**Background**

Press shops, foundries and coil stores move dies, castings and coils between halls on short straight tracks. Each buys one cart and keeps it for decades. We are a small welding and machining firm and build to order, about 40 a year. The product is a flat-deck, battery-driven rail transfer cart, loaded by crane and driven by someone walking beside it.

**Goals**

- Carry 25 t at about 20 m/min, for 4 h of loaded running on a charge. Customers' chargers are 48 V.
- Take the full 25 t on a rigid base 400 mm square at mid-deck. Other loads are spread or stand on bearers.
- Offer a deck of at least 4.5 x 2 m, no higher than 650 mm above the rail.
- Stop within 0.5 m from full speed when loaded, and stay put on a 2% fall without power.
- Let a dead cart be towed with nobody holding a control.
- Let the hall crane change the battery.

**Constraints**

- Track: 1,435 mm gauge, 38 kg/m rail with a 68 mm head, falls up to 0.5%. Keep 40 mm clear above the rail top, wheels excepted.
- Outline, fittings included: 6 x 2.5 m. Own mass: 8 t at most, for the cranes that set it on the track.
- Indoors, with dust and scale. Battery venting to EN 62485-3.
- Pendant or radio control, an emergency stop at each end, light and sound warning at each end, and automatic stopping at both ends of the track.
- Wearing parts must be obtainable from ordinary dealers.
- Selling price about €45,000, so material and labour must stay near €30,000.
- Our laser takes sheets up to 4 x 2 m, and our lathe swings 350 mm.

## Design

**Where 25 tonnes can stand**

I allow 6.5 t for the cart itself. Loaded it weighs 31.5 t, or 309 kN, which is 77 kN a wheel with the load centred. The hard case is the 400 mm base at mid-deck, because the battery also wants to be there.

The first choice is how the wheels meet the frame. Rolled beams could run over the wheels. The flanges reach 425 mm above the rail, so a 200 mm beam and a 12 mm deck just fit under 650. With 61 kN at 550 mm either side of the middle and a wheelbase of 3,540, such a beam (I = 57e6 mm4) sags 8 mm. I choose two box girders directly over the rails, with the wheels inside. Each has 12 mm webs 513 deep and 200 x 20 flanges, in S355. With I = 733e6 mm4 the sag is 0.6 mm, and the bending stress is 75e6 x 257 / 733e6 = 26 MPa. The depth comes from housing the wheels and their bearings.

Six cross beams tie the girders, each a 190 x 20 web on a 200 x 25 flange. Eight stringers, 140 x 20, carry the deck. A plain 40 mm deck would add about 2.5 t and save only 0.4 t of stringers, which breaks the 8 t limit. The 12 mm deck is 5,200 x 2,200. It is cut as three plates because half of it would not fit the laser's table.

**A battery under the load**

The girders bar the sides, so the battery leaves upward through a flush hatch. Lithium cells would be lighter, but the mass limit doesn't need them and the price resists them. I take 24 sealed lead-acid cells of 2 V and 250 Ah.

The heights add up from the rail: 55 clear, 6 tray, 3 mat, 335 cell and post, 24 insulated screw, 10 gap, 130 hatch rib, 12 plate. That makes 575 mm.

Four ribs, 130 x 25, span the bay and stand on bearers welded to the middle cross beams. If they share 25 t equally, each takes 13 kN m. Together with its 256 mm strip of plate that is 103 MPa. If the two inner ribs took everything it would be 206 MPa. S235 this thick yields at 225, so the ribs are S355, and cross ribs spread the load outward. In that worse case the rib ends press on their bearers with 61.3 kN / 500 mm2 = 123 MPa, and the cross beam sees 133 MPa.

Ten slots give 136 cm2 of vent; the standard asks 92. They lie beyond the cells, and they also take lifting keys.

**Pull, grip and stopping**

I take rolling and flange drag as 1.5% of the weight, 4.64 kN, plus 1.55 kN for the fall. One 3 kW, 48 V motor gives 19.1 N m at 1,500 rpm. Through 95:1 at 85% that is 1,540 N m at the axle, or 7.7 kN on 400 mm treads, against the 6.2 kN needed. Two motors would need two reducers and two brakes, which the price won't bear. So one shaft-mounted reducer drives both wheels of one axle through a cross shaft. The reducer gives 47.5:1, and a V-belt gives the other 2:1 with two pulleys we can turn ourselves.

At 150 A the motor could put about 3,080 N m on the axle, 3% over the reducer's 3,000. With no losses in belt and gears it would even be 3,080 / 0.85 = 3,620. So I set the controller's current limit to 120 A, which keeps it to 2,900 even then, and the controller allows that for 10 s at most. At 3,080 N m the 70 mm cross shaft would see 46 MPa in torsion. The torque arm, 290 mm long, and the reducer's weight would push on it with 12 kN and bend it by at most 3.1 kN m, or 93 MPa.

The brake could sit on the motor, but a broken belt would then free the cart. I put a 40 N m spring-applied brake on the reducer's input shaft. It gives 1,900 N m at the axle, or 9.5 kN, which holds 9.5 / 309 = 3%. For towing, a handle behind the far end plate is pulled and turned. It stays out in a notch and holds the brake off through a cable, while its switch keeps the stop chain open.

**Wheels in a welded frame**

Our lathe can't swing a 450 mm flange, so finished crane wheels are bought. Each is pressed and keyed on a short 42CrMo4 shaft between two 22218 spherical roller bearings. With 8 kN pushing on the flange as well, bending at the wheel seat is 4.3e6 / 98,000 = 44 MPa; the drive adds a little on its own axle.

No weldment holds bearing seats in line. The outer seat is therefore welded in with 3 mm of stock a side, and is bored in line with a ring on the inner web after stress relief. The inner seat is a bolted iron casting, so shaft, bearing and cover go in as one unit from the inside. The inner bearing locates the shaft, and the outer one floats. On the driven axle a rigid coupling carries the reducer on one side. A bought half gear coupling on the other side bends and slides, so the two wheel shafts don't fight.

**Making, wiring and order of work**

At 40 a year I want no tooling beyond drilling jigs and one casting pattern. Plates are laser-cut, flanges and stringers are sawn flat bar, and only the girder noses need heavy pressing. Bearings, seals, belt and switchgear are catalogue items, so a customer with a single cart can still get these spares.

The switchgear sits in a drawer recessed into one end, on ball slides with 254 mm of travel, and nothing but the pendant's plug and cable stands beyond the deck's edge while the cart drives itself. A free cable loop behind it follows the travel. Four steel conduits run beside the girders, with the motor's leads kept apart from the cables to the far lamp, stop button and limit switch. A two-channel stop chain takes in both end buttons, the towing switch and the pendant or radio. A limit switch for each direction cuts only that direction.

The frame is welded deck down. After boring and painting it takes wheels, then cross shaft, then motor, still upside down. It is turned over for drawer and fittings, and the battery goes in last. The belt is reached through a second hatch. The brushes and the belt's jack screws lie under the motor's base plate, and are reached past its edges. A wheel comes out downward, so changing one means lifting the cart by its lugs and setting it on stands before anyone reaches under it. The manual asks for four stands of 5 t that hold the girders 500 mm above the floor, because the wheel that passes below them is 450 mm across.

**Against the brief**

- 25 t, spread or at mid-deck: met by calculation for a resting load. With no help from the cross ribs the highest stress is 206 MPa. In S235 that would be 8% under yield, too little under a 25 t die, so the four ribs are S355, with a yield of 345: 345 / 206 = 1.67. Fatigue of their welds to the cross ribs has yet to be worked out for decades of loading. The first cart gets a load test. A compact load elsewhere must stand on bearers, because the other deck fields have no cross ribs. Every load's centre must lie near mid-deck, because the wheel loads and the grip of the driven pair are worked for that.
- Speed: met, 19.8 m/min at rated motor speed.
- 48 V: met, 24 cells of 2 V. The charging circuit is laid out for 30 A, so the buyer must still confirm that the chargers keep to that and suit sealed cells.
- 4 h: 4.6 kN at 0.33 m/s draws about 47 A with a motor efficiency of 80%, so 190 of 250 Ah. To be tested.
- Deck and outline: met, 5.2 x 2.2 m, between 4.5 x 2 and 6 x 2.5. Deck height: met, 575 mm of 650.
- Track: met; the flanges leave 15 mm of play in the gauge, and the 100 mm treads cover the 68 mm head at both ends of it.
- Clearance: met, 50 mm under the girder webs against 40.
- Own mass: 6.5 t estimated, to be weighed.
- Stop in 0.5 m: 0.18 m from brake force and cart mass alone. Closing time and rotating parts add to that, so to be tested. Empty, I estimate 3.9 kN at the driven wheels against about 4.8 kN of grip; also to be tested.
- Holding on 2%: met, 3%.
- Battery change, pendant and radio control and emergency stops: provided, to be proved on the first cart.
- Towing and track-end stopping: provided in part, to be proved there too. The brake release is in, but each end needs a tow eye for 6.2 kN plus the drag of the turning drive. The limit switches need a trip at each end of the track.
- Venting: missed. Uncovered, the slots give 136 cm2, but a load lying flat over them blocks them, so the battery must be charged with the hatch clear. Someone will forget, and trapped hydrogen can explode, so the bay needs another 92 cm2 of vent that no load can cover; its way out past ribs and girders has to be worked out.
- Warnings: fitted at both ends. The caged lamps hang behind and below the end plates, out of harm's way, where someone standing closer than about 2 m can't see them. So each end plate also has a window with a flashing lamp, whose dome ends 4 mm behind the plate's face. Someone beside the cart has only the sounder.
- Dealer spares: missed for the wheels. Bearings, seals, belt and switchgear are stock items, but wheels are ordered from a crane wheel maker. I ask the buyer whether that will do, or whether a spare pair should come with each cart, at extra cost. Brushes, brake discs and cells still need a dealer named.
- Dust and scale: the wheel bearings are sealed, but dirt can fall through the hatch slots beside the battery, so the bay needs cleaning. The drive hatch has slots too, and neither brake nor motor has a dust rating specified yet; both need one before release.
- Our machines: met; the deck plates are at most 2,200 x 1,900 mm, and the largest piece we turn is 270 mm across.
- Price: not costed; material and labour have yet to be summed against the €30,000. One motor, lead-acid cells, bought wheels and sawn bar serve it.

The model below doesn't have the further vent, the tow eyes or the track's trips yet. I won't release it until those are in, the fatigue, cost, dust ratings and dealers left open above are settled, and the buyer has answered about the wheels and chargers.

design.py (build123d, millimetres) builds the pieces and their assembly, and ends with product, the parts list, where each made piece names the folder of its shop programs. Its other words: bodies: what moves as one, the first standing still; joins: how the copies of a body hold; joints: a tree, each at 0 in the pose drawn; after: joints that move first; holds_by: the pair that keeps a setting, or hand, or load; stops: copies that meet at the end of a range; couples: gears, screws, belts and cables; rolls: how it runs on the floor; cables: drawn only; order: each copy with the way it comes from, and how far; show: about six seconds of the product at work; along: threaded on before the wire is fixed; carries: the load of its use; yearly: how many are made in a year; spec: the ratings, loads, sizes and flows of such a product; turn: leaves its place by turning; drives: what moves each axis; tools: tool points with their payload; unit: two parts of one bought reducer or screw; tolerances: datums, sizes and fits that matter, by piece. Part 1 of 4:

FILE: design.py
"""Battery rail transfer cart, 25 t. x runs across the track, y along it; the control end faces -y.

The cart stands on its wheel flanges; on the track the rail top lies one flange height above z = 0.
"""
from math import asin, cos, degrees, hypot, pi, radians, sin, tan

from build123d import *


# Deck, skirts and end plates
deck_length, deck_width, deck_top, deck_t = 5200, 2200, 600, 12
deck_seam = 700  # three plates, butt welded and ground flush; the laser's table takes no larger plate
end_deck_length, end_deck_y = deck_length / 2 - deck_seam, (deck_length / 2 + deck_seam) / 2
deck_lip = 4
under_deck = deck_top - deck_t
side_face, end_face = deck_width / 2 - deck_lip, deck_length / 2 - deck_lip
skirt_h, skirt_t = 150, 10
end_t, end_bottom, end_foot, end_corner_r = 12, 280, 985, 40
frame_end, skirt_inside = end_face - end_t, side_face - skirt_t
notch_w, notch_top, notch_r = 530, 425, 10
window_x, window_z, window_w, window_h, window_r = 428, 393, 85, 50, 8
window_sill = window_z - window_h / 2
tag_w, tag_h, tag_t, tag_pitch = 80, 40, 1.5, 44
tag_z = window_sill - tag_h / 2
rear_stop_z, rear_window_d, release_x = 360, 80, -400  # the stop button's and the brake release's windows
flush_xs = (-560, 200)  # the flush lamps have such windows too, in the front and the rear plate
stop_bracket_w, stop_bracket_h, stop_bracket_t, stop_recess = 100, 90, 4, 20
release_pull, release_turn, release_held, release_length = 12, 90, 9, 60  # pulled and turned, the handle stays out in a notch

# Box girders
girder_x, girder_inside, web_t, girder_bottom = 750, 200, 12, 75
flange_t, nose_t = 20, 15
web_proud = 12  # the webs stand below bottom flange and noses, and the fillet welds lie in the step
flange_z = girder_bottom + web_proud
web_out, web_in = girder_x + girder_inside / 2 + web_t, girder_x - girder_inside / 2 - web_t
nose_angle, nose_r = 42, 100
nose_foot = frame_end - (end_bottom - girder_bottom) / tan(radians(nose_angle))
nose_tangent = nose_r * tan(radians(nose_angle / 2))
nose_slope = (end_bottom - girder_bottom) / sin(radians(nose_angle)) - nose_tangent
axle_y, axle_z = 1770, 225
pocket_half = 260  # the girder is open under each wheel
nose_flat = nose_foot - nose_tangent - axle_y - pocket_half
lug_y, lug_t, lug_hole, lug_hole_at = 1430, 25, 50, (950, 340)
web_splice = lug_y  # each web is three plates, joined behind the lugs
rib_t, rib_snipe = 10, 25
tray_beam_y, end_beam_y, mid_rib_y = 550, 2050, 990
beam_ys = (-end_beam_y, -lug_y, -tray_beam_y, tray_beam_y, lug_y, end_beam_y)
rib_ys = sorted((*beam_ys, -mid_rib_y, mid_rib_y))
outrigger_ys = [y for y in rib_ys if abs(y) != lug_y]
outrigger_root, outrigger_tip = 165, 120

# Cross beams, stringers and conduits
cross_web_h, cross_web_t, cross_flange_w, cross_flange_t = 190, 20, 200, 25
beam_bottom = under_deck - cross_web_h - cross_flange_t
stringer_h, stringer_t, stringer_xs, weld_play = 140, 20, (-384, -128, 128, 384), 0.5
conduit_d, conduit_wall, conduit_x, conduit_overhang = 50, 3, 590, 30  # under the hatch ledges, clear of the battery's way out
low_conduit_z, high_conduit_z = 440, 525  # the low ones take the battery's leads to the bay; the high ones run through it
conduit_start = -end_beam_y - conduit_overhang
conduit_length, motor_conduit_length, signal_conduit_length = (y + conduit_overhang - conduit_start for y in (-tray_beam_y, tray_beam_y, end_beam_y))
sleeve_length, sleeve_x, sleeve_y, sleeve_z = 100, 420, -2090, beam_bottom - conduit_d / 2
bush_lip = 3

# Flush hatches over battery and drive; their slots let the charging gas out at the roof, and take lifting keys
hatch_w, hatch_gap, drive_hatch_y, drive_hatch_length = 1180, 3, 1080, 600
battery_hatch_length = 2 * tray_beam_y
bay_end = tray_beam_y - cross_web_t / 2  # the stringers end flush with the battery bay
hatch_rib, hatch_bearer = (2 * bay_end - 10, 130, 25), (900, 30, 25)  # the ribs' ends stand on a bearer on each cross beam
cross_rib_ys, cross_rib_t, cross_rib_snipe = (-106, 106), 20, 20
hatch_rib_bottom = under_deck - hatch_rib[1]
ledge, ledge_ys, ledge_screw_x = (500, 100, 15), (-265, 265, drive_hatch_y), 562
ledge_x, ledge_screw_pitch = web_in - ledge[1] / 2, 400
vent, vent_xs, vent_inset = (100, 14), (-466, -256, 0, 256, 466), 70  # ten slots give 136 cm2; EN 62485-3 asks 92
hatch_screw_head = 26.9

# Crane wheel, for 38 kg/m rail at 1435 gauge; z runs outward from the back of its flange
tread_d, tread_w, wheel_flange_d, wheel_flange_t = 400, 100, 450, 25
wheel_w = wheel_flange_t + tread_w
wheel_x = 685  # 1420 over the flanges' working faces
wheel_bore, hub_d, hub_length, rim_inside_d = 100, 170, 95, 330
wheel_web, wheel_dish_angle, wheel_dish_r = (26, 60), 8, 14
wheel_root_r, wheel_edge = 4, 3

# Wheel bearings, 22218, with KM18 locknuts, MB18 tab washers and DIN 3760 seals
bearing_bore, bearing_d, bearing_w, bearing_race_d = 90, 160, 40, 142
journal_d, seat_bore, wheel_seat_d = 90.02, 160.02, 100.06  # m6, H7, and r6 in the wheel's H7
locknut_d, locknut_w, locknut_pitch, locknut_notch = 120, 16, 2, (10, 4)
tab_washer_t, tab_w = 1.75, 9.6
collar_d, collar_w, spacer_w, seal_d, seal_w = 115, 19, 25, 140, 12
seat_lip_d, seat_lip_t, seat_gap = 125, 3, 2
inner_bearing_x = wheel_x - collar_w - bearing_w
outer_bearing_x = wheel_x + hub_length + spacer_w
seat_spigot_d, web_hole_d, spigot_play = 200, 201, 0.06
outer_seat_d, outer_float = 220, 5  # hub, bearing and shaft keep this far from what the outer web carries
outer_seat_x = wheel_x + hub_length + outer_float
outer_seat_length, outer_seat_step = web_out - outer_seat_x, web_out - web_t - outer_seat_x
outer_seat_shoulder = outer_bearing_x - outer_float - outer_seat_x
ring_d, ring_t, seat_flange_t, seat_screws, seat_screw_pcd = 270, 23, 20, 6, 236
line_bore_stock = 3  # a side, in outer seat and seat ring; the axle's line may fall so far off their middles
web_relief = line_bore_stock + 1  # the inner web keeps this far from the inner seat and from the ring's threads
inner_seat_x = web_in - ring_t - seat_flange_t
inner_seat_length = wheel_x - seat_gap - inner_seat_x
inner_seat_shoulder = wheel_x - collar_w - inner_seat_x
cover_d, cover_t, cover_screws, cover_screw_pcd, gasket_t, end_float = 200, 12, 4, 180, 0.5, 0.25
cover_thread, cover_drill = 21, 26
cover_x = inner_seat_x - gasket_t - cover_t
cover_length = inner_bearing_x - end_float - cover_x
cover_seal_d, cover_seal_w, cover_lip_d, cover_nipple_r, nipple_thread = 100, 10, 86, 62, 10

# Axle covers
cap_d, cap_t, cap_boss_d, cap_boss_h = 210, 12, 100, 12
cap_spigot_d, cap_spigot_h, cap_recess, cap_pry = 160.11, 12, 7, 2  # pressed into the seat, and prised out by its rim
cap_well_d, cap_well_depth = 15, 3  # a flush nipple is sunk in the boss, so the outer bearing is greased from beside the track

# Wheel shafts; z runs outward from the collar that the wheel stands on
lead_in, relief_w, relief_d, shoulder_clear = 1.5, 4.15, 87, 2
thread_length = 19
shaft_tip = outer_bearing_x + bearing_w + thread_length - wheel_x
shaft_tail = inner_bearing_x - thread_length - wheel_x
outer_relief = outer_bearing_x + bearing_w - relief_w - wheel_x  # the reliefs lie under the bearings, so that the washers sit on the threads
inner_relief = inner_bearing_x + relief_w - wheel_x
drive_neck_d, drive_d = 80, 70
drive_seat_d, coupling_bore = 69.99, 69.94  # h6 for the reducer's hollow shaft, and S7 for the couplings, which are shrunk on
# A draw bar in the outer end pulls the shaft into the wheel, against a sleeve on the hub (150 kN); in the inner end it pulls it out
draw_thread, draw_pitch, draw_depth, draw_drill = 24, 3, 48, 60

# Keys, DIN 6885 A: width, height, length, depth in the shaft, depth in the hub
wheel_key, coupling_key = (28, 16, 80, 10, 6.4), (20, 12, 90, 7.5, 4.9)
reducer_key, pulley_key = (20, 12, 180, 7.5, 4.9), (8, 7, 45, 4, 3.3)
wheel_key_z = 47
tab_slot, tab_slot_zs = (10, 8, 36, 4, 0), (shaft_tail + 9, shaft_tip - 9)  # for the washers' tabs; it runs out of the thread's end

# Cross shaft and couplings. On the left a spigoted flange coupling carries the reducer and locates the cross shaft. On the right a half gear
# coupling bends, and slides 4 either way, so that each wheel shaft is located by its own inner bearing only
coupling_x, coupling_d, coupling_t, coupling_hub_d, coupling_length = 375, 200, 25, 120, 105
coupling_bolts, coupling_pcd, coupling_hole, coupling_set_z = 8, 170, 13.5, 70  # M12 10.9 in clearance holes; the flanges grip 4500 N m
coupling_key_z, coupling_root_r = 53, 3
register_d, register_depth, register_edge = 110.02, 5, 0.5  # 110 H7
lip_d, lip_bore, lip_h = 109.95, 90, 4  # the spigot that enters it, 110 f7
shaft_gap, sleeve_back = 15, 10  # the wheel shafts end behind the flanges, and the gear sleeve slides back to let the cross shaft in
gear_module, gear_teeth, gear_hub_d, gear_sleeve_d, gear_sleeve_length = 2.5, 44, 98, 140, 80
hub_teeth_zs, sleeve_teeth_zs, gear_backlash = (30, 50), (12, 62), 0.2
cross_shaft_length, recessed_length = 2 * coupling_x - 2, shaft_gap + coupling_length
drive_shoulder, drive_tail = coupling_x + recessed_length - wheel_x, coupling_x + shaft_gap + 1 - wheel_x
lock_collar_d, lock_collar_w, lock_collar_bore = 100, 20, drive_d + 0.05

# Shaft-mounted reducer; z runs across the cart from its middle
reducer_w, hollow_length, hollow_d, reducer_wall = 200, 230, 100, 10
reducer_x = coupling_length - coupling_x + hollow_length / 2
reducer_stages = ((5, 50, 14), (2.5, 78, 22), (2, 75, 20))  # module, wheel and pinion, from the output back
reducer_shafts = [sum(m * (a + b) / 2 for m, a, b in reducer_stages[:k]) for k in range(4)]
reducer_faces = ((-82, -12), (-6, 44), (50, 84))
reducer_big_r, reducer_small_r, reducer_boss_d, reducer_journal_d = 140, 105, 120, 35
input_y = axle_y - reducer_shafts[-1]
arm_t, arm_r, arm_screw_pcd, arm_eye_r, arm_pin_z = 20, 125, 200, 45, 300
arm_screws = 8
arm_pilot_d = reducer_boss_d + 0.06  # the arm is centred on the case's boss
arm_x = reducer_x + reducer_w / 2
arm_eye = (arm_pin_z - axle_z, axle_y - end_beam_y)
arm_bush_d, arm_bush_length, clevis_t, clevis_w, clevis_r, clevis_hole, clevis_play = 50, 60, 12, 110, 32, 17, 0.3
arm_washers, washer_t = 2, 3  # on each side of the bush; they change sides to suit the place of the welded clevis

# Brake, on the far end of the reducer's input shaft
brake_d, brake_length, brake_pcd, brake_flange_t, brake_thread = 165, 60, 145, 12, 18
brake_face = reducer_w / 2 + brake_flange_t
brake_shaft_d, brake_disc = 25, (10, 20)
brake_lever, brake_lever_z, brake_nipple = 165, 34, 24

# Belt drive, section SPA to ISO 4183
small_pulley_d, large_pulley_d, belt_centres = 125, 250, 350
groove_w, groove_depth, groove_angle, groove_above, groove_zs = 12.7, 14, 38, 2.75, (10, 25)
pulley_w, pulley_length, pulley_hub_d, pulley_bore, pulley_set_z = 35, 60, 60, 28, 49
pulley_x, pulley_key_z, belt_depth, belt_band = -40, 32, 10, 2

# Motor, with the feet of an IEC 132S, and its base
motor_d, motor_length, motor_height, motor_foot_t = 180, 320, 132, 28
motor_feet_across, motor_feet_along, motor_foot_w = 216, (89, 229), 56
armature_d, armature_length, motor_shaft_d = 104, 150, 35
base_t, base_xs, base_ys, base_slot = 15, (10, 300), (570, 1410), 40
base_z = beam_bottom - base_t
motor_x, motor_y, motor_z = pulley_x + pulley_length, input_y - belt_centres, base_z - motor_height
motor_box, motor_box_at = (80, 64, 100), sum(motor_feet_along) / 2
nut_bar, jack_bar, jack_z = (200, 40, 15), (220, 40, 20), 18
jack_y = motor_y + (motor_feet_across + motor_foot_w) / 2
jack_gap, jack_length = 25, 80
guard_t, guard_r, guard_x, guard_bottom, guard_floor, guard_tab = 5, 6, 5, 82, 52, 46
guard_ys, guard_tab_ys, guard_screw_ys, guard_screw_x = (935, 1535), (1150, 1325), (1175, 1300), 34
guard_top, guard_slot = 335, 70

# Battery: 24 cells of 2 V in a lift-out tray that hangs on the middle cross beams
cell_w, cell_length, cell_h, post_h = 140, 212, 315, 20
cell_columns, cell_rows = 6, 4
link_pitch, link_w, link_t = cell_w, 25, 3
link_eye_d, link_eye_h, pole_cap_d, pole_cap_h = 34, 16, 22, 15
post_pitch = cell_length - link_pitch
cell_xs = [(k - (cell_columns - 1) / 2) * cell_w for k in range(cell_columns)]
cell_ys = [(k - (cell_rows - 1) / 2) * cell_length for k in range(cell_rows)]
tray_t, tray_r, tray_bottom, mat_t = 6, 8, 80, 3
packing, packing_gap = (820, 280, 10), 7  # foam, squeezed between the block of cells and each wall
tray_half_w, tray_half_l = cell_columns * cell_w / 2 + packing_gap, cell_rows * cell_length / 2 + packing_gap + tray_t
tray_lip, tray_screw_y, tray_screw_xs, tray_slot = 500, 478, (-300, 0, 300), (24, 17.5)  # the slots take up the scatter of four bends
tray_seat_z = beam_bottom + cross_flange_t
cell_z = tray_bottom + tray_t + mat_t
cell_top, post_top = cell_z + cell_h, cell_z + cell_h + post_h
tray_side_lip, lip_screw_x, eye_ys, lip_z = 70, 470, (-280, 280), cell_top + 2
connector_size, connector_y, connector_z, pole_pitch, connector_nose = (80, 55, 25), -280, 260, 28, 26
lead_ys, lead_z = {1: -375, -1: -415}, lip_z + 38  # plus and minus go down through glands in the lip, inside the tray's outline

# Control drawer and its cage
face_w, box_h, box_t, box_r, box_bottom, box_face = 518, 210, 2, 2, 200, -2564
box_depth, box_flange, box_relief = 400, 26, 5
box_top, box_back = box_bottom + box_h, box_face + box_depth
lid_lip, lid_play = 20, 0.6
lid_screw_inset = 16
post_w, post_depth, post_wall, post_x = 40, 50, 5, notch_w / 2
post_ys = (-frame_end + post_depth / 2, box_back - post_depth / 2)
rail_leg, rail_wall, rail_play = 40, 4, 2
rail_length = post_ys[1] - post_ys[0] - post_depth
rail_y = sum(post_ys) / 2
stop_bar = (2 * (post_x + rail_wall - rail_leg), 25, 6)
stop_screw_y = rail_y + rail_length / 2 - stop_bar[1] - 8
drawer_travel = rail_length - 2 * stop_bar[1] - 16
slide_length, slide_h, slide_t, slide_web, slide_z = 350, 35, 10, 4, 222  # ball slides in the middle of their side space, clear of the angles' root radius
shim_w, shim_t = 20, 4  # at each screw one pack lies behind the slide and one under the head; leaves change over to suit the welded rails
slide_y, slide_holes = box_face + box_t + 2 + slide_length / 2, (-112, 0, 112)
box_w = 2 * (post_x - shim_t - slide_t)
panel_z, panel_pitch, button_hole, meter_hole = 288, 80, 22.5, 52.5
knob_z, earth_at = 364, (205, 244)
latch_at, latch_size, latch_holes, latch_rise, latch_travel, latch_d = (-200, 227), (104, 38), (84, 26), 7, 20, 8
latch_hole_d = latch_d + 2
gland_z, gland_hole, gland_xs = 340, 20.5, [40 * k + 20 for k in range(-6, 6)]
aerial_z = 260

# Switchgear on its mounting plate
plate_w, plate_length, plate_t, plate_y = 490, 340, 10, -2364
plate_top = box_bottom + box_t + plate_t
stud_places = [(x, y) for x in (-225, 225) for y in (-2515, -2213)]
foot_t = 4
controller_at, controller_holes = (-170, -2370), [(x, y) for x in (-65, 65) for y in (-80, 80)]
fuse_at, fuse_holes = (-55, -2300), [(0, -56), (0, 56)]
contactor_at, contactor_holes = (-55, -2435), [(0, -36), (0, 36)]
converter_at, converter_holes = (20, -2400), [(0, -62), (0, 62)]
receiver_at, receiver_holes = (155, -2450), [(-62, 0), (62, 0)]
safety_at, safety_holes = (135, -2245), [(-58, 0), (58, 0)]
gear_screws = [(at[0] + x, at[1] + y) for at, holes in (
    (controller_at, controller_holes), (fuse_at, fuse_holes), (contactor_at, contactor_holes),
    (converter_at, converter_holes), (receiver_at, receiver_holes), (safety_at, safety_holes)) for x, y in holes]
board_w, board_length, board_t, board_at, board_spacer, plug_h = 160, 100, 1.6, (155, -2330), 10, 12
board_holes = [(x, y) for x in (-74, 0, 74) for y in (-25, 25)]
board_plugs = {
    "controller": (-58, 39), "contactor": (-36, 39), "brake": (-22, 39), "front lamp": (-8, 39), "rear lamp": (4, 39), "charger": (17, 39),
    "front limit": (32, 39), "rear limit": (47, 39), "rear stop": (62, 39), "supply": (-62, -41), "power lamp": (-47, -41),
    "front stop": (-33, -41), "key": (-9, -41), "pendant": (20, -41), "receiver": (48, -41), "safety relay": (-20, 14)}

# Fittings under the ends
shelf_size, shelf_holes = (110, 90, 8), [(-22, 4), (22, 4)]
shelf_y = -frame_end + shelf_size[1] / 2
lamp_x, lamp_y, lamp_z = 390, 2450, 335  # behind each end plate, with the lens below its edge
lamp_pcd, lamp_plate_w, lamp_plate_t = 142, 164, 8
limit_y, limit_z, limit_pad, limit_holes = 2210, 215, (110, 80, 12), [(x, y) for x in (-30, 30) for y in (-15, 15)]

ON = (Align.CENTER, Align.CENTER, Align.MIN)
UNDER = (Align.CENTER, Align.CENTER, Align.MAX)
SUB = Mode.SUBTRACT


def ring_of(pcd, count, start=0):
    """Points on a pitch circle."""
    return [(pcd / 2 * cos(radians(start + k * 360 / count)), pcd / 2 * sin(radians(start + k * 360 / count))) for k in range(count)]


def section(points, rounds=None, plane=Plane.XZ):
    """A closed outline through points; rounds gives radii by a corner's number."""
    with BuildSketch() as outline:
        Polygon(*points, align=None)
        for k, radius in (rounds or {}).items():
            fillet(outline.vertices().sort_by_distance((*points[k], 0))[0], radius)
    return plane * outline.sketch


def folded(points, t, r, plane=Plane.XZ):
    """The section of bent sheet, t thick with inner radius r, about its middle line through points."""
    line = [Vector(*p) for p in points]
    ways = [(b - a).normalized() for a, b in zip(line, line[1:])]
    normals = [Vector(-w.Y, w.X) for w in ways]
    mitres = [normals[0], *[(a + b) / (1 + a.dot(b)) for a, b in zip(normals, normals[1:])], normals[-1]]
    outline = [p + m * t / 2 for p, m in zip(line, mitres)] + [p - m * t / 2 for p, m in zip(line, mitres)][::-1]
    rounds = {}
    for k, (a, b) in enumerate(zip(ways, ways[1:]), 1):
        left = a.cross(b).Z > 0
        rounds[k], rounds[len(outline) - 1 - k] = (r, r + t) if left else (r + t, r)
    return section([(p.X, p.Y) for p in outline], rounds, plane)


def rod(d, start, end):
    """A round bar, or the room of a hole, from start to end."""
    way = Vector(*end) - Vector(*start)
    return Solid.make_cylinder(d / 2, way.length, Plane(origin=start, z_dir=way))


def blind_hole(d, pitch, thread, depth, at, way):
    """The room of a tapped hole: the thread, then the drill's further depth and point."""
    core = (d - pitch) / 2
    outline = [(0, 0), (d / 2, 0), (d / 2, thread), (core, thread), (core, depth), (0, depth + core * tan(radians(31)))]
    with BuildPart() as hole:
        revolve(section(outline), Axis.Z)
    return Plane(origin=at, z_dir=way) * hole.part


def key_seat(key, shaft_d, z):
    """The room of a key in a shaft along z, on its +x side."""
    width, height, length, depth, _ = key
    with BuildPart() as seat:
        with BuildSketch(Plane.YZ.offset(shaft_d / 2 - depth)):
            with Locations((0, z)):
                SlotOverall(length, width, rotation=90)
        extrude(amount=height)
    return seat.part


def keyway(key, bore, start, end):
    """The room of a broached keyway in a bore along z, on its +x side."""
    return Solid.make_box(bore / 2 + key[4], key[0], end - start, Plane(origin=(0, -key[0] / 2, start)))


def draw_hole(z, way):
    """The room of the draw bar's thread in a shaft's end."""
    return blind_hole(draw_thread, draw_pitch, draw_depth, draw_drill, (0, 0, z), (0, 0, way))


def bar(length, width, t, holes=(), hole_d=0):
    """Flat bar or plate lying on z = 0, its length along x."""
    with BuildPart() as flat:
        with BuildSketch():
            Rectangle(length, width)
            if holes:
                with Locations(*holes):
                    Circle(hole_d / 2, mode=SUB)
        extrude(amount=t)
    return flat.part


def tube(d, bore, length):
    with BuildPart() as ring:
        with BuildSketch():
            Circle(d / 2)
            Circle(bore / 2, mode=SUB)
        extrude(amount=length)
    return ring.part


# ---- Frame. Upright plates are drawn flat, with y their height over the floor.

def make_deck_plate():
    return bar(deck_width, end_deck_length, deck_t)


def opened_deck(length, hatch_y, hatch_length):
    with BuildPart() as plate:
        with BuildSketch():
            Rectangle(deck_width, length)
            with Locations((0, hatch_y)):
                RectangleRounded(hatch_w, hatch_length, 20, mode=SUB)
        extrude(amount=deck_t)
    return plate.part


def make_middle_deck_plate():
    return opened_deck(2 * deck_seam, 0, battery_hatch_length)


def make_rear_deck_plate():
    return opened_deck(end_deck_length, drive_hatch_y - end_deck_y, drive_hatch_length)


def make_hatch_ledge():
    """Welded from below, along the web and across its ends to the deck; no bead lies in the hatch's opening."""
    return bar(*ledge, ledge_holes, 12)


ledge_holes = [(s * ledge_screw_pitch / 2, ledge_x - ledge_screw_x) for s in (-1, 1)]
battery_hatch_screws = [(s * ledge_screw_x, t * (ledge_ys[1] + ledge_screw_pitch / 2)) for s in (-1, 1) for t in (-1, 1)]
drive_hatch_screws = [(s * ledge_screw_x, t * ledge_screw_pitch / 2) for s in (-1, 1) for t in (-1, 1)]


def hatch(length, screws, slot_xs):
    with BuildPart() as cover:
        with BuildSketch():
            RectangleRounded(hatch_w - 2 * hatch_gap, length - 2 * hatch_gap, 20 - hatch_gap)
            with Locations(*[(x, s * (length / 2 - vent_inset)) for x in slot_xs for s in (-1, 1)]):
                SlotOverall(*vent, mode=SUB)
        extrude(amount=deck_t)
        with Locations(*[(x, y, deck_t) for x, y in screws]):
            CounterSinkHole(13.5 / 2, hatch_screw_head / 2, counter_sink_angle=90)
    return cover.part


def make_battery_hatch():
    """Each channel between its ribs has a slot at both ends, beyond the cells."""
    return hatch(battery_hatch_length, battery_hatch_screws, vent_xs)


def make_drive_hatch():
    """It lies on the stringers and the ledges."""
    return hatch(drive_hatch_length, drive_hatch_screws, vent_xs[1::2])


def make_hatch_rib():
    return bar(*hatch_rib)


def make_hatch_cross_rib():
    """It shares a compact load among the four ribs; its snipes clear their seams and let the gas along under the plate."""
    with BuildPart() as rib:
        with BuildSketch() as outline:
            Rectangle(stringer_xs[1] - stringer_xs[0] - hatch_rib[2], hatch_rib[1])
            chamfer(outline.vertices().group_by(Axis.Y)[-1], cross_rib_snipe)
        extrude(amount=cross_rib_t)
    return rib.part


def make_hatch_bearer():
    """With deck and hatch face down on the welding bed it is laid on the hatch's ribs and welded to the cross web, so the hatch lies flush."""
    return bar(*hatch_bearer)


def make_skirt():
    return bar(2 * end_face, skirt_h, skirt_t)


end_corner = [(end_foot, end_bottom), (skirt_inside, under_deck - skirt_h), (skirt_inside, under_deck)]


def end_outline():
    return section(end_corner + [(-x, z) for x, z in end_corner[::-1]], {0: end_corner_r, 5: end_corner_r}, Plane.XY)


def make_front_plate():
    with BuildPart() as plate:
        with BuildSketch():
            add(end_outline())
            with Locations((0, end_bottom)):
                RectangleRounded(notch_w, 2 * (notch_top - end_bottom), notch_r, mode=SUB)
            with Locations((-window_x, window_z), (window_x, window_z)):
                RectangleRounded(window_w, window_h, window_r, mode=SUB)
            with Locations((flush_xs[0], rear_stop_z)):
                Circle(rear_window_d / 2, mode=SUB)
            with Locations((-window_x, tag_z)), GridLocations(tag_pitch, 0, 2, 1):
                Circle(4 / 2, mode=SUB)
        extrude(amount=end_t)
    return plate.part


def make_rear_plate():
    with BuildPart() as plate:
        with BuildSketch():
            add(end_outline())
            with Locations((0, rear_stop_z), (release_x, rear_stop_z), (flush_xs[1], rear_stop_z)):
                Circle(rear_window_d / 2, mode=SUB)
        extrude(amount=end_t)
    return plate.part


def stop_bracket_line():
    x, half = (stop_bracket_w - stop_bracket_t) / 2, stop_bracket_t / 2
    return [(-x, stop_bracket_t + stop_recess), (-x, half), (x, half), (x, stop_bracket_t + stop_recess)]


def make_stop_bracket():
    """Holds the rear stop button, the brake's release handle or a flush lamp behind its window, within the deck's edge."""
    with BuildPart() as bracket:
        extrude(folded(stop_bracket_line(), stop_bracket_t, stop_bracket_t), amount=stop_bracket_h / 2, both=True)
        Hole(button_hole / 2)
    return bracket.part


def girder_end(hole_d):
    outline = [(web_splice, girder_bottom), (nose_foot, girder_bottom), (frame_end, end_bottom), (frame_end, under_deck), (web_splice, under_deck)]
    with BuildPart() as web:
        with BuildSketch():
            add(section(outline, {1: nose_r}, Plane.XY))
            with Locations((axle_y, axle_z)):
                Circle(hole_d / 2, mode=SUB)
        extrude(amount=web_t)
    return web.part


def make_end_web():
    return girder_end(web_hole_d)


def make_inner_end_web():
    """The seat ring covers its hole. Drill and tap of the ring's threads run out into the notches."""
    with BuildPart() as web:
        add(girder_end(seat_spigot_d + 2 * web_relief))
        with BuildSketch():
            with Locations((axle_y, axle_z)), PolarLocations(seat_spigot_d / 2, seat_screws, 90):
                SlotCenterToCenter(seat_screw_pcd - seat_spigot_d, 16 + 2 * web_relief)
        extrude(amount=web_t, mode=SUB)
    return web.part


def make_middle_web():
    return bar(2 * web_splice, under_deck - girder_bottom, web_t)


def make_top_flange():
    return bar(2 * frame_end, girder_inside, flange_t)


def make_bottom_flange():
    return bar(2 * (axle_y - pocket_half), girder_inside, flange_t)


def nose_line():
    a, half = radians(nose_angle), nose_t / 2
    corner, slope = (straight + (nose_r - web_proud - half) * tan(a / 2) for straight in (nose_flat, nose_slope + web_proud * tan(a)))
    return [(0, half), (corner, half), (corner + slope * cos(a), half + slope * sin(a))]


def make_girder_nose():
    """The bottom flange beyond the wheel pocket, pressed to follow the web's slope."""
    with BuildPart() as nose:
        extrude(folded(nose_line(), nose_t, nose_r - web_proud - nose_t), amount=girder_inside / 2, both=True)
    return nose.part


def make_girder_rib():
    """Its snipes clear the long seams and vent the girder's cells."""
    with BuildPart() as rib:
        with BuildSketch() as outline:
            Rectangle(girder_inside, under_deck - flange_z - 2 * flange_t)
            chamfer(outline.vertices(), rib_snipe)
        extrude(amount=rib_t)
    return rib.part


def make_lifting_lug():
    outline = [(web_out, end_bottom), *end_corner, (web_out, under_deck)]
    with BuildPart() as lug:
        with BuildSketch():
            add(section(outline, {1: end_corner_r}, Plane.XY))
            with Locations(lug_hole_at):
                Circle(lug_hole / 2, mode=SUB)
        extrude(amount=lug_t)
    return lug.part


def make_outrigger():
    outline = [(web_out, under_deck - outrigger_root), (skirt_inside, under_deck - outrigger_tip), (skirt_inside, under_deck), (web_out, under_deck)]
    with BuildPart() as outrigger:
        extrude(section(outline, plane=Plane.XY), amount=rib_t)
    return outrigger.part


def make_cross_web():
    with BuildPart() as web:
        with BuildSketch():
            with Locations((0, under_deck - cross_web_h / 2)):
                Rectangle(2 * web_in, cross_web_h)
            with Locations(*[(x, under_deck) for x in stringer_xs]):
                Rectangle(stringer_t + 2 * weld_play, 2 * stringer_h, mode=SUB)
            with Locations(*[(x, z + weld_play) for x in (-conduit_x, conduit_x) for z in (low_conduit_z, high_conduit_z)]):  # the conduits lie on their holes' floors
                Circle(conduit_d / 2 + weld_play, mode=SUB)
        extrude(amount=cross_web_t)
    return web.part


def make_cross_flange():
    return bar(2 * web_in, cross_flange_w, cross_flange_t)


tray_flange_holes = [(x, tray_screw_y - tray_beam_y) for x in tray_screw_xs]


def make_tray_flange():
    """Both rows of threads are drilled from one jig once the frame is welded."""
    return bar(2 * web_in, cross_flange_w, cross_flange_t, tray_flange_holes, 16)


def make_stringer():
    return bar(frame_end - bay_end, stringer_h, stringer_t)


def make_conduit():
    return tube(conduit_d, conduit_d - 2 * conduit_wall, conduit_length)


def make_motor_conduit():
    return tube(conduit_d, conduit_d - 2 * conduit_wall, motor_conduit_length)


def make_signal_conduit():
    return tube(conduit_d, conduit_d - 2 * conduit_wall, signal_conduit_length)


def make_cable_sleeve():
    return tube(conduit_d, conduit_d - 2 * conduit_wall, sleeve_length)


def make_drawer_post():
    """A channel; its back faces the drawer."""
    with BuildPart() as post:
        with BuildSketch():
            Rectangle(post_depth, post_w, align=(Align.CENTER, Align.MIN))
            with Locations((0, post_wall)):
                Rectangle(post_depth - 2 * post_wall, post_w, align=(Align.CENTER, Align.MIN), mode=SUB)
        extrude(amount=under_deck - box_bottom)
    return post.part


latch_post_hole = (box_face - latch_rise - post_ys[0], 0, latch_at[1] - box_bottom)


def make_latch_post():
    x, _, z = latch_post_hole
    with BuildPart() as post:
        add(make_drawer_post())
        add(rod(latch_hole_d, (x, 0, z), (x, post_wall, z)), mode=SUB)
    return post.part


def make_drawer_rail():
    """Rolled angle; its root radius of 6 is left off"""
    outline = [(0, 0), (rail_leg, 0), (rail_leg, rail_wall), (rail_wall, rail_wall), (rail_wall, rail_leg), (0, rail_leg)]
    with BuildPart() as rail:
        extrude(section(outline, plane=Plane.XY), amount=rail_length / 2, both=True)
    return rail.part


rail_z = box_bottom - rail_play - rail_wall
slide_rail_holes = [(0, slide_z - rail_z, z) for z in slide_holes]


def make_slide_rail():
    with BuildPart() as rail:
        add(make_drawer_rail())
        for x, y, z in slide_rail_holes:
            add(rod(5, (x, y, z), (rail_wall, y, z)), mode=SUB)
    return rail.part


def make_stop_bar():
    return bar(*stop_bar)


def make_device_shelf():
    return bar(*shelf_size, shelf_holes, 6.6)


shelf_access = [(x + lamp_x - window_x, y + shelf_y + lamp_y) for x, y in shelf_holes]


def make_lamp_bracket():
    """Its edge at -y is welded to the end plate; a key reaches the shelf's screws through it."""
    with BuildPart() as bracket:
        with BuildSketch() as outline:
            with Locations((0, lamp_y - frame_end)):
                Rectangle(lamp_plate_w, frame_end - lamp_y + lamp_plate_w / 2, align=(Align.CENTER, Align.MIN))
            fillet(outline.vertices().group_by(Axis.Y)[-1], 30)
            with Locations(*shelf_access):
                Circle(14 / 2, mode=SUB)
            with Locations(*ring_of(lamp_pcd, 3)):
                Circle(6 / 2, mode=SUB)
        extrude(amount=lamp_plate_t)
    return bracket.part


def make_switch_pad():
    return bar(*limit_pad, limit_holes, 5)


def make_tag_plate():
    return bar(tag_w, tag_h, tag_t, [(-tag_pitch / 2, 0), (tag_pitch / 2, 0)], 4.5)


# ---- Running gear. Turned pieces are given by their half section, as (radius, z).

def dish(hub_z, rim_z, floor_z):
    """The recess between hub and rim on one side of the wheel, from the hub round to the rim."""
    lean = tan(radians(wheel_dish_angle))
    return [(hub_d / 2, hub_z), (hub_d / 2 + abs(floor_z - hub_z) * lean, floor_z),
            (rim_inside_d / 2 - abs(floor_z - rim_z) * lean, floor_z), (rim_inside_d / 2, rim_z)]


def make_wheel():
    bore, flange, tread, e = wheel_bore / 2, wheel_flange_d / 2, tread_d / 2, wheel_edge
    outline = [(bore, lead_in), (bore + lead_in, 0), *dish(0, 0, wheel_web[0]), (flange - e, 0), (flange, e), (flange, wheel_flange_t - e),
               (flange - e, wheel_flange_t), (tread, wheel_flange_t), (tread, wheel_w - e), (tread - e, wheel_w),
               *dish(hub_length, wheel_w, wheel_web[1])[::-1], (bore + lead_in, hub_length), (bore, hub_length - lead_in)]
    with BuildPart() as wheel:
        revolve(section(outline, {3: wheel_dish_r, 4: wheel_dish_r, 10: wheel_root_r, 14: wheel_dish_r, 15: wheel_dish_r}), Axis.Z)
        add(keyway(wheel_key, wheel_bore, 0, hub_length), mode=SUB)
    return wheel.part


def shaft_outer_half():
    """From the collar to the outer tip: wheel seat, journal, relief and locknut thread."""
    seat, journal, thread, step = wheel_seat_d / 2, journal_d / 2, bearing_bore / 2, hub_length - shoulder_clear
    return [(collar_d / 2, 0), (seat, 0), (seat, step - lead_in), (seat - lead_in, step), (journal, step), (journal, outer_relief),
            (relief_d / 2, outer_relief), (relief_d / 2, outer_relief + relief_w), (thread, outer_relief + relief_w),
            (thread, shaft_tip - lead_in), (thread - lead_in, shaft_tip), (0, shaft_tip)]


def shaft_inner_half():
    """From the inner locknut thread to the collar."""
    journal, thread = journal_d / 2, bearing_bore / 2
    return [(thread - lead_in, shaft_tail), (thread, shaft_tail + lead_in), (thread, inner_relief - relief_w), (relief_d / 2, inner_relief - relief_w),
            (relief_d / 2, inner_relief), (journal, inner_relief), (journal, -collar_w), (collar_d / 2 - lead_in, -collar_w), (collar_d / 2, lead_in - collar_w)]


def shaft_extension():
    """The drive shaft's coupling seat, and the neck that the cover's seal runs on."""
    seat, neck = drive_seat_d / 2, drive_neck_d / 2
    return [(0, drive_tail), (seat - lead_in, drive_tail), (seat, drive_tail + lead_in), (seat, drive_shoulder),
            (neck - lead_in, drive_shoulder), (neck, drive_shoulder + lead_in), (neck, shaft_tail)]


def make_idle_shaft():
    with BuildPart() as shaft:
        revolve(section([(0, shaft_tail), *shaft_inner_half(), *shaft_outer_half()]), Axis.Z)
        add(key_seat(wheel_key, wheel_bore, wheel_key_z), mode=SUB)
        add([key_seat(tab_slot, bearing_bore, z) for z in tab_slot_zs], mode=SUB)
        add([draw_hole(shaft_tail, 1), draw_hole(shaft_tip, -1)], mode=SUB)
    return shaft.part


drive_key_z = coupling_x + shaft_gap + coupling_key_z - wheel_x


def make_drive_shaft():
    with BuildPart() as shaft:
        revolve(section([*shaft_extension(), *shaft_inner_half(), *shaft_outer_half()]), Axis.Z)
        add(key_seat(wheel_key, wheel_bore, wheel_key_z), mode=SUB)
        add(key_seat(coupling_key, drive_d, drive_key_z), mode=SUB)
        add([key_seat(tab_slot, bearing_bore, z) for z in tab_slot_zs], mode=SUB)
        add([draw_hole(drive_tail, 1), draw_hole(shaft_tip, -1)], mode=SUB)
    return shaft.part


spacer_bore = bearing_bore + 0.1


def make_wheel_spacer():
    with BuildPart() as spacer:
        add(tube(collar_d, spacer_bore, spacer_w))
        chamfer(spacer.edges().filter_by(GeomType.CIRCLE), 1)
    return spacer.part


def outer_seat_outline():
    end, bore = outer_seat_length, seat_bore / 2
    return [(seat_lip_d / 2, 0), (outer_seat_d / 2 - lead_in, 0), (outer_seat_d / 2, lead_in), (outer_seat_d / 2, outer_seat_step),
            (seat_spigot_d / 2, outer_seat_step), (seat_spigot_d / 2, end - lead_in), (seat_spigot_d / 2 - lead_in, end), (bore + 1, end), (bore, end - 1),
            (bore, outer_seat_shoulder), (seal_d / 2 + 1, outer_seat_shoulder), (seal_d / 2, outer_seat_shoulder - 1), (seal_d / 2, seat_lip_t), (seat_lip_d / 2, seat_lip_t)]


def make_outer_seat():
    """Welded into the outer web, then bored in line with the seat ring. Its bearing floats."""
    with BuildPart() as seat:
        revolve(section(outer_seat_outline()), Axis.Z)
    return seat.part


def make_seat_ring():
    """Doubles the inner web, and carries the inner seat's spigot and screws; faced and bored after welding."""
    with BuildPart() as ring:
        add(tube(ring_d, seat_spigot_d, ring_t))
        chamfer(ring.faces().sort_by(Axis.Z)[-1].inner_wires()[0].edges(), 1)
        with Locations(*ring_of(seat_screw_pcd, seat_screws)):
            Hole(16 / 2)
    return ring.part


def inner_seat_outline():
    end, bore, spigot = inner_seat_length, seat_bore / 2, (seat_spigot_d - spigot_play) / 2
    return [(bore, 1), (bore + 1, 0), (ring_d / 2 - lead_in, 0), (ring_d / 2, lead_in), (ring_d / 2, seat_flange_t), (spigot, seat_flange_t),
            (spigot, end - lead_in), (spigot - lead_in, end), (seat_lip_d / 2, end), (seat_lip_d / 2, end - seat_lip_t), (seal_d / 2, end - seat_lip_t),
            (seal_d / 2, inner_seat_shoulder + 1), (seal_d / 2 + 1, inner_seat_shoulder), (bore, inner_seat_shoulder)]


def make_inner_seat():
    with BuildPart() as seat:
        revolve(section(inner_seat_outline()), Axis.Z)
        with Locations(*ring_of(seat_screw_pcd, seat_screws)):
            Hole(17.5 / 2)
        for x, y in ring_of(cover_screw_pcd, cover_screws, 45):
            add(blind_hole(10, 1.5, cover_thread, cover_drill, (x, y, 0), (0, 0, 1)), mode=SUB)
    return seat.part


cover_spigot_d, cover_floor = bearing_d - 0.08, 13


def cover_outline():
    spigot = cover_spigot_d / 2
    return [(0, 0), (cover_d / 2 - 1, 0), (cover_d / 2, 1), (cover_d / 2, cover_t), (spigot, cover_t), (spigot, cover_length - 1),
            (spigot - 1, cover_length), (bearing_race_d / 2, cover_length), (bearing_race_d / 2, cover_floor), (0, cover_floor)]


def make_blind_cover():
    """Its spigot locates the inner bearing's outer ring."""
    with BuildPart() as cover:
        revolve(section(cover_outline()), Axis.Z)
        with Locations(*ring_of(cover_screw_pcd, cover_screws, 45)):
            Hole(11 / 2)
        with Locations((-cover_nipple_r, 0)):
            Hole(8 / 2)
    return cover.part


def make_seal_cover():
    with BuildPart() as cover:
        add(make_blind_cover())
        Hole(cover_lip_d / 2)
        with Locations((0, 0, cover_floor - cover_seal_w)):
            Cylinder(cover_seal_d / 2, cover_seal_w, align=ON, mode=SUB)
    return cover.part


def make_cover_gasket():
    with BuildPart() as gasket:
        add(tube(cover_d, bearing_d + 1, gasket_t))
        with Locations(*ring_of(cover_screw_pcd, cover_screws, 45)):
            Hole(11 / 2)
    return gasket.part


def cap_outline():
    spigot, rim, boss = cap_spigot_d / 2, cap_d / 2, cap_boss_d / 2
    return [(0, cap_recess), (bearing_race_d / 2, cap_recess), (bearing_race_d / 2, -cap_spigot_h), (spigot - 1, -cap_spigot_h), (spigot, 2 - cap_spigot_h),
            (spigot, 0), (rim - 2 * cap_pry, 0), (rim, cap_pry), (rim, cap_t - 3), (rim - 3, cap_t), (boss, cap_t), (boss, cap_t + cap_boss_h - 2), (boss - 2, cap_t + cap_boss_h), (0, cap_t + cap_boss_h)]


cap_nipple_z = cap_t + cap_boss_h - cap_well_depth


def make_axle_cover():
    """Grease fills its recess, passes through the bearing and leaves by the hub seal."""
    with BuildPart() as cover:
        revolve(section(cap_outline()), Axis.Z)
        with Locations((0, 0, cap_nipple_z)):
            Cylinder(cap_well_d / 2, cap_well_depth, align=ON, mode=SUB)
            Cylinder(8 / 2, nipple_thread, align=UNDER, mode=SUB)
        Hole(7 / 2)
    return cover.part


# ---- Drive

cross_shaft_keys = [(coupling_key, coupling_key_z - coupling_x), (reducer_key, reducer_x), (coupling_key, coupling_x - coupling_key_z)]


def make_cross_shaft():
    with BuildPart() as shaft:
        Cylinder(drive_seat_d / 2, cross_shaft_length)
        for key, z in cross_shaft_keys:
            add(key_seat(key, drive_d, z), mode=SUB)
    return shaft.part


coupling_holes = ring_of(coupling_pcd, coupling_bolts, 180 / coupling_bolts)


def flange_and_hub(end):
    """From the flange's face round the outside, to the far end of the bore."""
    bore, hub, rim = coupling_bore / 2, coupling_hub_d / 2, coupling_d / 2
    return [(rim - lead_in, 0), (rim, lead_in), (rim, coupling_t), (hub, coupling_t), (hub, end - lead_in), (hub - lead_in, end), (bore + 1, end), (bore, end - 1)]


def spigot_face():
    bore, lip = coupling_bore / 2, lip_d / 2
    return [(bore, 1), (bore + 1, 0), (lip_bore / 2, 0), (lip_bore / 2, -lip_h), (lip - register_edge, -lip_h), (lip, register_edge - lip_h), (lip, 0)]


def recessed_face(bore_d=coupling_bore):
    bore, recess = bore_d / 2, register_d / 2
    return [(bore, register_depth + 1), (bore + 1, register_depth), (recess, register_depth), (recess, register_edge), (recess + register_edge, 0)]


def rigid_half(face, end):
    with BuildPart() as half:
        revolve(section([*flange_and_hub(end), *face], {3: coupling_root_r}), Axis.Z)
        add(keyway(coupling_key, drive_d, 0, end), mode=SUB)
        with Locations(*coupling_holes):
            Hole(coupling_hole / 2)
        add(rod(10, (0, 0, coupling_set_z), (coupling_hub_d / 2, 0, coupling_set_z)), mode=SUB)
    return half.part


def make_coupling_half():
    """One on each end of the cross shaft; its spigot centres it."""
    return rigid_half(spigot_face(), coupling_length)


def make_recessed_half():
    """On the left wheel shaft, against its shoulder."""
    return rigid_half(recessed_face(), recessed_length)


def make_lock_collar():
    with BuildPart() as collar:
        add(tube(lock_collar_d, lock_collar_bore, lock_collar_w))
        chamfer(collar.edges().filter_by(GeomType.CIRCLE), 1)
        add(rod(10, (0, 0, lock_collar_w / 2), (-lock_collar_d / 2, 0, lock_collar_w / 2)), mode=SUB)
    return collar.part


def hull(r1, r2, to):
    """Two circles, about the origin and about to, with the tangents between them."""
    way = Vector(*to)
    lean = degrees(asin((r1 - r2) / way.length))
    a, b = (way.normalized().rotate(Axis.Z, s * (90 - lean)) for s in (1, -1))
    with BuildSketch() as outline:
        with BuildLine():
            Line(a * r1, way + a * r2)
            ThreePointArc(way + a * r2, way + way.normalized() * r2, way + b * r2)
            Line(way + b * r2, b * r1)
            ThreePointArc(b * r1, -way.normalized() * r1, a * r1)
        make_face()
    return outline.sketch


arm_holes = ring_of(arm_screw_pcd, arm_screws, 180 / arm_screws)


def make_torque_arm():
    with BuildPart() as arm:
        with BuildSketch():
            add(hull(arm_r, arm_eye_r, arm_eye))
            Circle(arm_pilot_d / 2, mode=SUB)
            with Locations(arm_eye):
                Circle(arm_bush_d / 2, mode=SUB)
            with Locations(*arm_holes):
                Circle(13.5 / 2, mode=SUB)
        extrude(amount=arm_t)
    return arm.part


def make_clevis_plate():
    """Both cheeks are drilled in line after welding, from a jig on the bored axle, so the arm's bush meets them unstrained."""
    top = beam_bottom - arm_pin_z
    outline = [(-clevis_r, -clevis_r), (clevis_r, -clevis_r), (clevis_w / 2, top), (-clevis_w / 2, top)]
    with BuildPart() as plate:
        with BuildSketch():
            add(section(outline, {0: 25, 1: 25}, Plane.XY))
            Circle(clevis_hole / 2, mode=SUB)
        extrude(amount=clevis_t)
    return plate.part


def groove(pitch_d, z, depth=groove_depth):
    """An SPA groove's section, from one lip down to the other."""
    top, lean = pitch_d / 2 + groove_above, depth * tan(radians(groove_angle / 2))
    return [(top, z - groove_w / 2), (top - depth, z - groove_w / 2 + lean), (top - depth, z + groove_w / 2 - lean), (top, z + groove_w / 2)]


def pulley_outline(pitch_d):
    bore, hub, rim = pulley_bore / 2, pulley_hub_d / 2, pitch_d / 2 + groove_above
    return [(bore, 1), (bore + 1, 0), (rim, 0), *[p for z in groove_zs for p in groove(pitch_d, z)], (rim, pulley_w), (hub, pulley_w),
            (hub, pulley_length - 1), (hub - 1, pulley_length), (bore + 1, pulley_length), (bore, pulley_length - 1)]


def pulley(pitch_d):
    with BuildPart() as wheel:
        revolve(section(pulley_outline(pitch_d)), Axis.Z)
        add(keyway(pulley_key, pulley_bore, 0, pulley_length), mode=SUB)
        add(rod(8, (0, 0, pulley_set_z), (pulley_hub_d / 2, 0, pulley_set_z)), mode=SUB)
    return wheel.part


def make_motor_pulley():
    return pulley(small_pulley_d)


def make_reducer_pulley():
    return pulley(large_pulley_d)


motor_screws = [(motor_x + x, motor_y + s * motor_feet_across / 2) for s in (-1, 1) for x in motor_feet_along]
motor_middle = motor_x + sum(motor_feet_along) / 2
foot_holes = [(x - sum(motor_feet_along) / 2, 0) for x in motor_feet_along]


def make_motor_base():
    """Its slots let the jack screws push the motor away from the reducer."""
    with BuildPart() as base:
        with BuildSketch():
            with Locations((base_xs[0], base_ys[0])):
                Rectangle(base_xs[1] - base_xs[0], base_ys[1] - base_ys[0], align=Align.MIN)
            with Locations(*motor_screws):
                SlotCenterToCenter(base_slot, 14, rotation=90, mode=SUB)
            with Locations(*[(guard_screw_x, y) for y in guard_screw_ys]):
                Circle(8 / 2, mode=SUB)
        extrude(amount=base_t)
    return base.part


def make_nut_bar():
    return bar(*nut_bar, foot_holes, 10)


jack_holes = [(x, jack_bar[1] / 2 - jack_z) for x, _ in foot_holes]


def make_jack_bar():
    return bar(*jack_bar, jack_holes, 12)


def guard_line():
    half = guard_t / 2
    return [(guard_x - guard_floor, guard_bottom + half), (guard_x - half, guard_bottom + half), (guard_x - half, base_z - half), (guard_x + guard_tab, base_z - half)]

def make_belt_guard():
    """A wall beside the belt and a floor under it; it hangs by a tab from the motor base."""
    (front, back), (tab_front, tab_back) = guard_ys, guard_tab_ys
    with BuildPart() as guard:
        extrude(folded(guard_line(), guard_t, guard_r, Plane.XZ.offset(-front)), amount=back - front, dir=(0, 1, 0))
        with BuildSketch(Plane.YZ):
            with Locations(((front + tab_front) / 2, guard_top)):
                Rectangle(tab_front - front, base_z, align=(Align.CENTER, Align.MIN))
            with Locations(((back + tab_back) / 2, guard_top)):
                Rectangle(back - tab_back, base_z, align=(Align.CENTER, Align.MIN))
            for y, travel in ((motor_y, base_slot), (input_y, 0)):  # the pulleys' hubs; the motor's moves as the belt is set
                with Locations((y, guard_top)):
                    RectangleRounded(guard_slot + travel, 2 * (guard_top - axle_z) + guard_slot, guard_slot / 2 - 5)
        extrude(amount=2 * guard_tab, both=True, mode=SUB)
        for y in guard_screw_ys:
            add(rod(9, (guard_screw_x, y, base_z - guard_t), (guard_screw_x, y, base_z)), mode=SUB)
    return guard.part


# ---- Battery tray

def pan_line():
    half, top = tray_t / 2, tray_seat_z - tray_bottom + tray_t / 2
    return [(-tray_lip, top), (half - tray_half_l, top), (half - tray_half_l, half), (tray_half_l - half, half), (tray_half_l - half, top), (tray_lip, top)]


def make_tray_pan():
    with BuildPart() as pan:
        extrude(folded(pan_line(), tray_t, tray_r, Plane.YZ), amount=tray_half_w, both=True)
        with BuildSketch(Plane.XY.offset(tray_seat_z - tray_bottom)):
            with Locations(*[(x, s * tray_screw_y) for x in tray_screw_xs for s in (-1, 1)]):
                SlotOverall(*tray_slot, rotation=90)
        extrude(amount=tray_t, mode=SUB)
    return pan.part


def side_line():
    half, top = tray_t / 2, lip_z - tray_bottom - tray_t / 2
    return [(half, 0), (half, top), (tray_side_lip, top)]


connector_holes = [(s * connector_y, connector_z - tray_bottom + t * pole_pitch / 2) for s in (-1, 1) for t in (-1, 1)]


def make_tray_side():
    """Its lip shields the leads and the connector, which it takes at either end, so that one piece serves both sides."""
    with BuildPart() as side:
        extrude(folded(side_line(), tray_t, tray_r), amount=tray_half_l, both=True)
        with Locations(*[(lip_screw_x - tray_half_w, y) for y in eye_ys]):
            Hole(17.5 / 2)
        with Locations(*[(lip_screw_x - tray_half_w, s * y) for y in lead_ys.values() for s in (-1, 1)]):
            Hole(gland_hole / 2)
        for y, z in connector_holes:
            add(rod(6, (0, y, z), (tray_t, y, z)), mode=SUB)
    return side.part


def make_tray_mat():
    return bar(2 * tray_half_w - 2, 2 * (tray_half_l - tray_t - tray_r), mat_t)


def make_tray_packing():
    return bar(*packing)


# ---- Control drawer

box_y = box_face + box_depth / 2
slide_screw_ys = [slide_y + y for y in slide_holes]
rail_screw_ys = [rail_y + y for y in slide_holes]


def body_line():
    x, half = box_w / 2 - box_t / 2, box_t / 2
    return [(-x, box_h), (-x, half), (x, half), (x, box_h)]


def make_box_body():
    """Floor and sides in one U; z = 0 is its underside, y = 0 its middle."""
    with BuildPart() as body:
        extrude(folded(body_line(), box_t, box_r), amount=box_depth / 2 - box_t, both=True)
        with Locations(*[(x, y - box_y) for x, y in stud_places]):
            Hole(6 / 2)
        with Locations((0, stop_screw_y - box_y)):
            Hole(11 / 2)
        for y in slide_screw_ys:
            add(rod(4.5, (-box_w, y - box_y, slide_z - box_bottom), (box_w, y - box_y, slide_z - box_bottom)), mode=SUB)
    return body.part


latch_screws = [(latch_at[0] + s * latch_holes[0] / 2, latch_at[1] + t * latch_holes[1] / 2) for s in (-1, 1) for t in (-1, 1)]
front_panel_holes = [*[(k * panel_pitch, panel_z, meter_hole if k == -1 else button_hole) for k in range(-2, 3)],
                     (0, knob_z, 9), (*earth_at, 6.6), *[(x, z, 5.4) for x, z in latch_screws]]
rear_panel_holes = [*[(x, gland_z, gland_hole) for x in gland_xs], (0, aerial_z, 12.5)]
panel_line = [(box_t / 2, box_bottom), (box_t / 2, box_top - box_t / 2), (box_flange, box_top - box_t / 2)]


def panel(width, holes):
    """An end of the drawer: its face lies in y = 0, and its top flange, which the lid lies on, turns to +y."""
    with BuildPart() as end:
        extrude(folded(panel_line, box_t, box_r, Plane.YZ), amount=width / 2, both=True)
        with Locations(*[(s * width / 2, 0, box_top) for s in (-1, 1)]):
            Box(width - box_w + 2 * box_relief, 2 * box_flange, 2 * box_relief, mode=SUB)
        for x, z, d in holes:
            add(rod(d, (x, 0, z), (x, box_t, z)), mode=SUB)
    return end.part


def make_front_panel():
    with BuildPart() as front:
        add(panel(face_w, front_panel_holes))
        with Locations((0, lid_screw_inset, box_top)):
            Hole(6.4 / 2)
    return front.part


def make_rear_panel():
    return panel(box_w, rear_panel_holes)


lid_front = box_face - lid_play - box_t / 2
lid_line = [(lid_front, box_t - lid_lip), (lid_front, box_t / 2), (box_back, box_t / 2)]


def make_box_lid():
    """The upper rails keep it down; with the drawer drawn and its one screw out, it slides off forward. z = 0 is its underside."""
    with BuildPart() as lid:
        extrude(folded(lid_line, box_t, box_r, Plane.YZ), amount=face_w / 2, both=True)
        with Locations(*[(s * face_w / 2, box_back, 0) for s in (-1, 1)]):  # behind its lip it is as wide as the body
            Box(face_w - box_w, 2 * (box_depth - lid_lip), lid_lip, mode=SUB)
        with Locations((0, box_face + lid_screw_inset)):
            Hole(6 / 2)
    return lid.part


board_screws = [(board_at[0] + x, board_at[1] + y) for x, y in board_holes]
plate_threads = {3: board_screws, 5: gear_screws, 10: [(0, stop_screw_y)]}


def make_mounting_plate():
    """Carries the switchgear, and spreads the controller's heat into the drawer's floor."""
    with BuildPart() as plate:
        with BuildSketch():
            RectangleRounded(plate_w, plate_length, 6)
            for d, places in (*plate_threads.items(), (7, stud_places)):
                with Locations(*[(x, y - plate_y) for x, y in places]):
                    Circle(d / 2, mode=SUB)
        extrude(amount=plate_t)
    return plate.part


def make_relay_board():
    return bar(board_w, board_length, board_t, board_holes, 3.2)


# ---- Bought: fasteners. A screw's origin is under its head, or on top of it if countersunk, and its shank points to -z.

CAP_HEADS = {3: (5.5, 2.5), 5: (8.5, 4), 6: (10, 5), 8: (13, 6), 10: (16, 8), 12: (18, 10), 16: (24, 14)}
BUTTON_HEADS = {4: (7.6, 2.2, 2.5), 5: (9.5, 2.75, 3), 6: (10.5, 3.3, 4)}
HEXAGONS = {6: (10, 4, 5.2), 8: (13, 5.3, 6.8), 10: (16, 6.4, 8.4), 12: (18, 7.5, 10.8), 16: (24, 10, 14.8)}


def hexagon(across_flats, height, z=0):
    with BuildPart() as prism:
        with BuildSketch(Plane.XY.offset(z)):
            RegularPolygon(across_flats / 2, 6, major_radius=False)
        extrude(amount=height)
    return prism.part


def make_cap_screw(d, length):
    head, key = CAP_HEADS[d]
    with BuildPart() as screw:
        Cylinder(head / 2, d, align=ON)
        Cylinder(d / 2, length, align=UNDER)
        add(hexagon(key, d, 0.45 * d), mode=SUB)
    return screw.part


def make_button_screw(d, length):
    head, height, key = BUTTON_HEADS[d]
    with BuildPart() as screw:
        Cylinder(head / 2, height, align=ON)
        fillet(screw.edges().sort_by(Axis.Z)[-1], 0.8 * height)
        Cylinder(d / 2, length, align=UNDER)
        add(hexagon(key, height, 0.4 * height), mode=SUB)
    return screw.part


def make_hex_bolt(d, length):
    with BuildPart() as bolt:
        add(hexagon(*HEXAGONS[d][:2]))
        Cylinder(d / 2, length, align=UNDER)
    return bolt.part


def make_set_screw(d, length):
    with BuildPart() as screw:
        Cylinder(d / 2, length, align=UNDER)
        add(hexagon(d / 2, d / 2, -d / 2), mode=SUB)
    return screw.part


def make_nut(d, across_flats=None, height=None, insert=0):
    with BuildPart() as nut:
        height = height or HEXAGONS[d][2]
        add(hexagon(across_flats or HEXAGONS[d][0], height))
        if insert:
            Cylinder(0.7 * d, height + insert, align=ON)
        Hole(d / 2)
    return nut.part


def make_clinch_nut(d, shank, body):
    with BuildPart() as nut:
        Cylinder(body / 2, 2, align=ON)
        Cylinder(shank / 2, 0.9, align=UNDER)
        Hole(d / 2)
    return nut.part


def make_countersunk_screw(d, length):
    head = hatch_screw_head / 2
    with BuildPart() as screw:
        revolve(section([(0, 0), (head, 0), (d / 2, d / 2 - head), (d / 2, -length), (0, -length)]), Axis.Z)
        add(hexagon(8, 5, -5), mode=SUB)
    return screw.part


def make_eye_nut():
    with BuildPart() as nut:
        Cylinder(35 / 2, 16, align=ON)
        with Locations((0, 0, 36)):
            Torus(24.5, 7, rotation=(90, 0, 0))
        Cylinder(16 / 2, 20, align=ON, mode=SUB)
    return nut.part


def make_stud():
    with BuildPart() as stud:
        Cylinder(6 / 2, 20, align=ON)
    return stud.part


def make_key(key, shaft_d):
    """It lies in its seat on a shaft along z."""
    return key_seat(key, shaft_d, 0)


# ---- Bought: bearings and seals

def make_bearing_outer_ring():
    with BuildPart() as ring:
        add(tube(bearing_d, bearing_race_d, bearing_w))
        fillet(ring.edges().filter_by(GeomType.CIRCLE).sort_by(SortBy.RADIUS)[-2:], 2)
        with Locations((0, 0, bearing_w / 2)):
            Sphere(hypot(bearing_race_d / 2, bearing_w / 2 - 1), mode=SUB)
    return ring.part


def make_bearing_inner_ring():
    """Its two rows of barrel rollers are drawn as their envelope"""
    with BuildPart() as ring:
        with Locations((0, 0, bearing_w / 2)):
            Sphere(hypot(bearing_race_d / 2, bearing_w / 2 - 1) - 0.04)
            Box(bearing_d, bearing_d, bearing_w - 6, mode=Mode.INTERSECT)
            Torus(bearing_race_d / 2 + 2, 3, mode=SUB)
        Cylinder(108 / 2, bearing_w, align=ON)
        Hole(bearing_bore / 2)
        fillet(ring.edges().filter_by(GeomType.CIRCLE).sort_by(SortBy.RADIUS)[:2], 2)
    return ring.part


def make_locknut():
    with BuildPart() as nut:
        add(tube(locknut_d, bearing_bore, locknut_w))
        chamfer(nut.faces().sort_by(Axis.Z)[0].outer_wire().edges(), 5)
        with PolarLocations(locknut_d / 2, 4):
            Box(2 * locknut_notch[1], locknut_notch[0], locknut_w, align=ON, mode=SUB)
    return nut.part
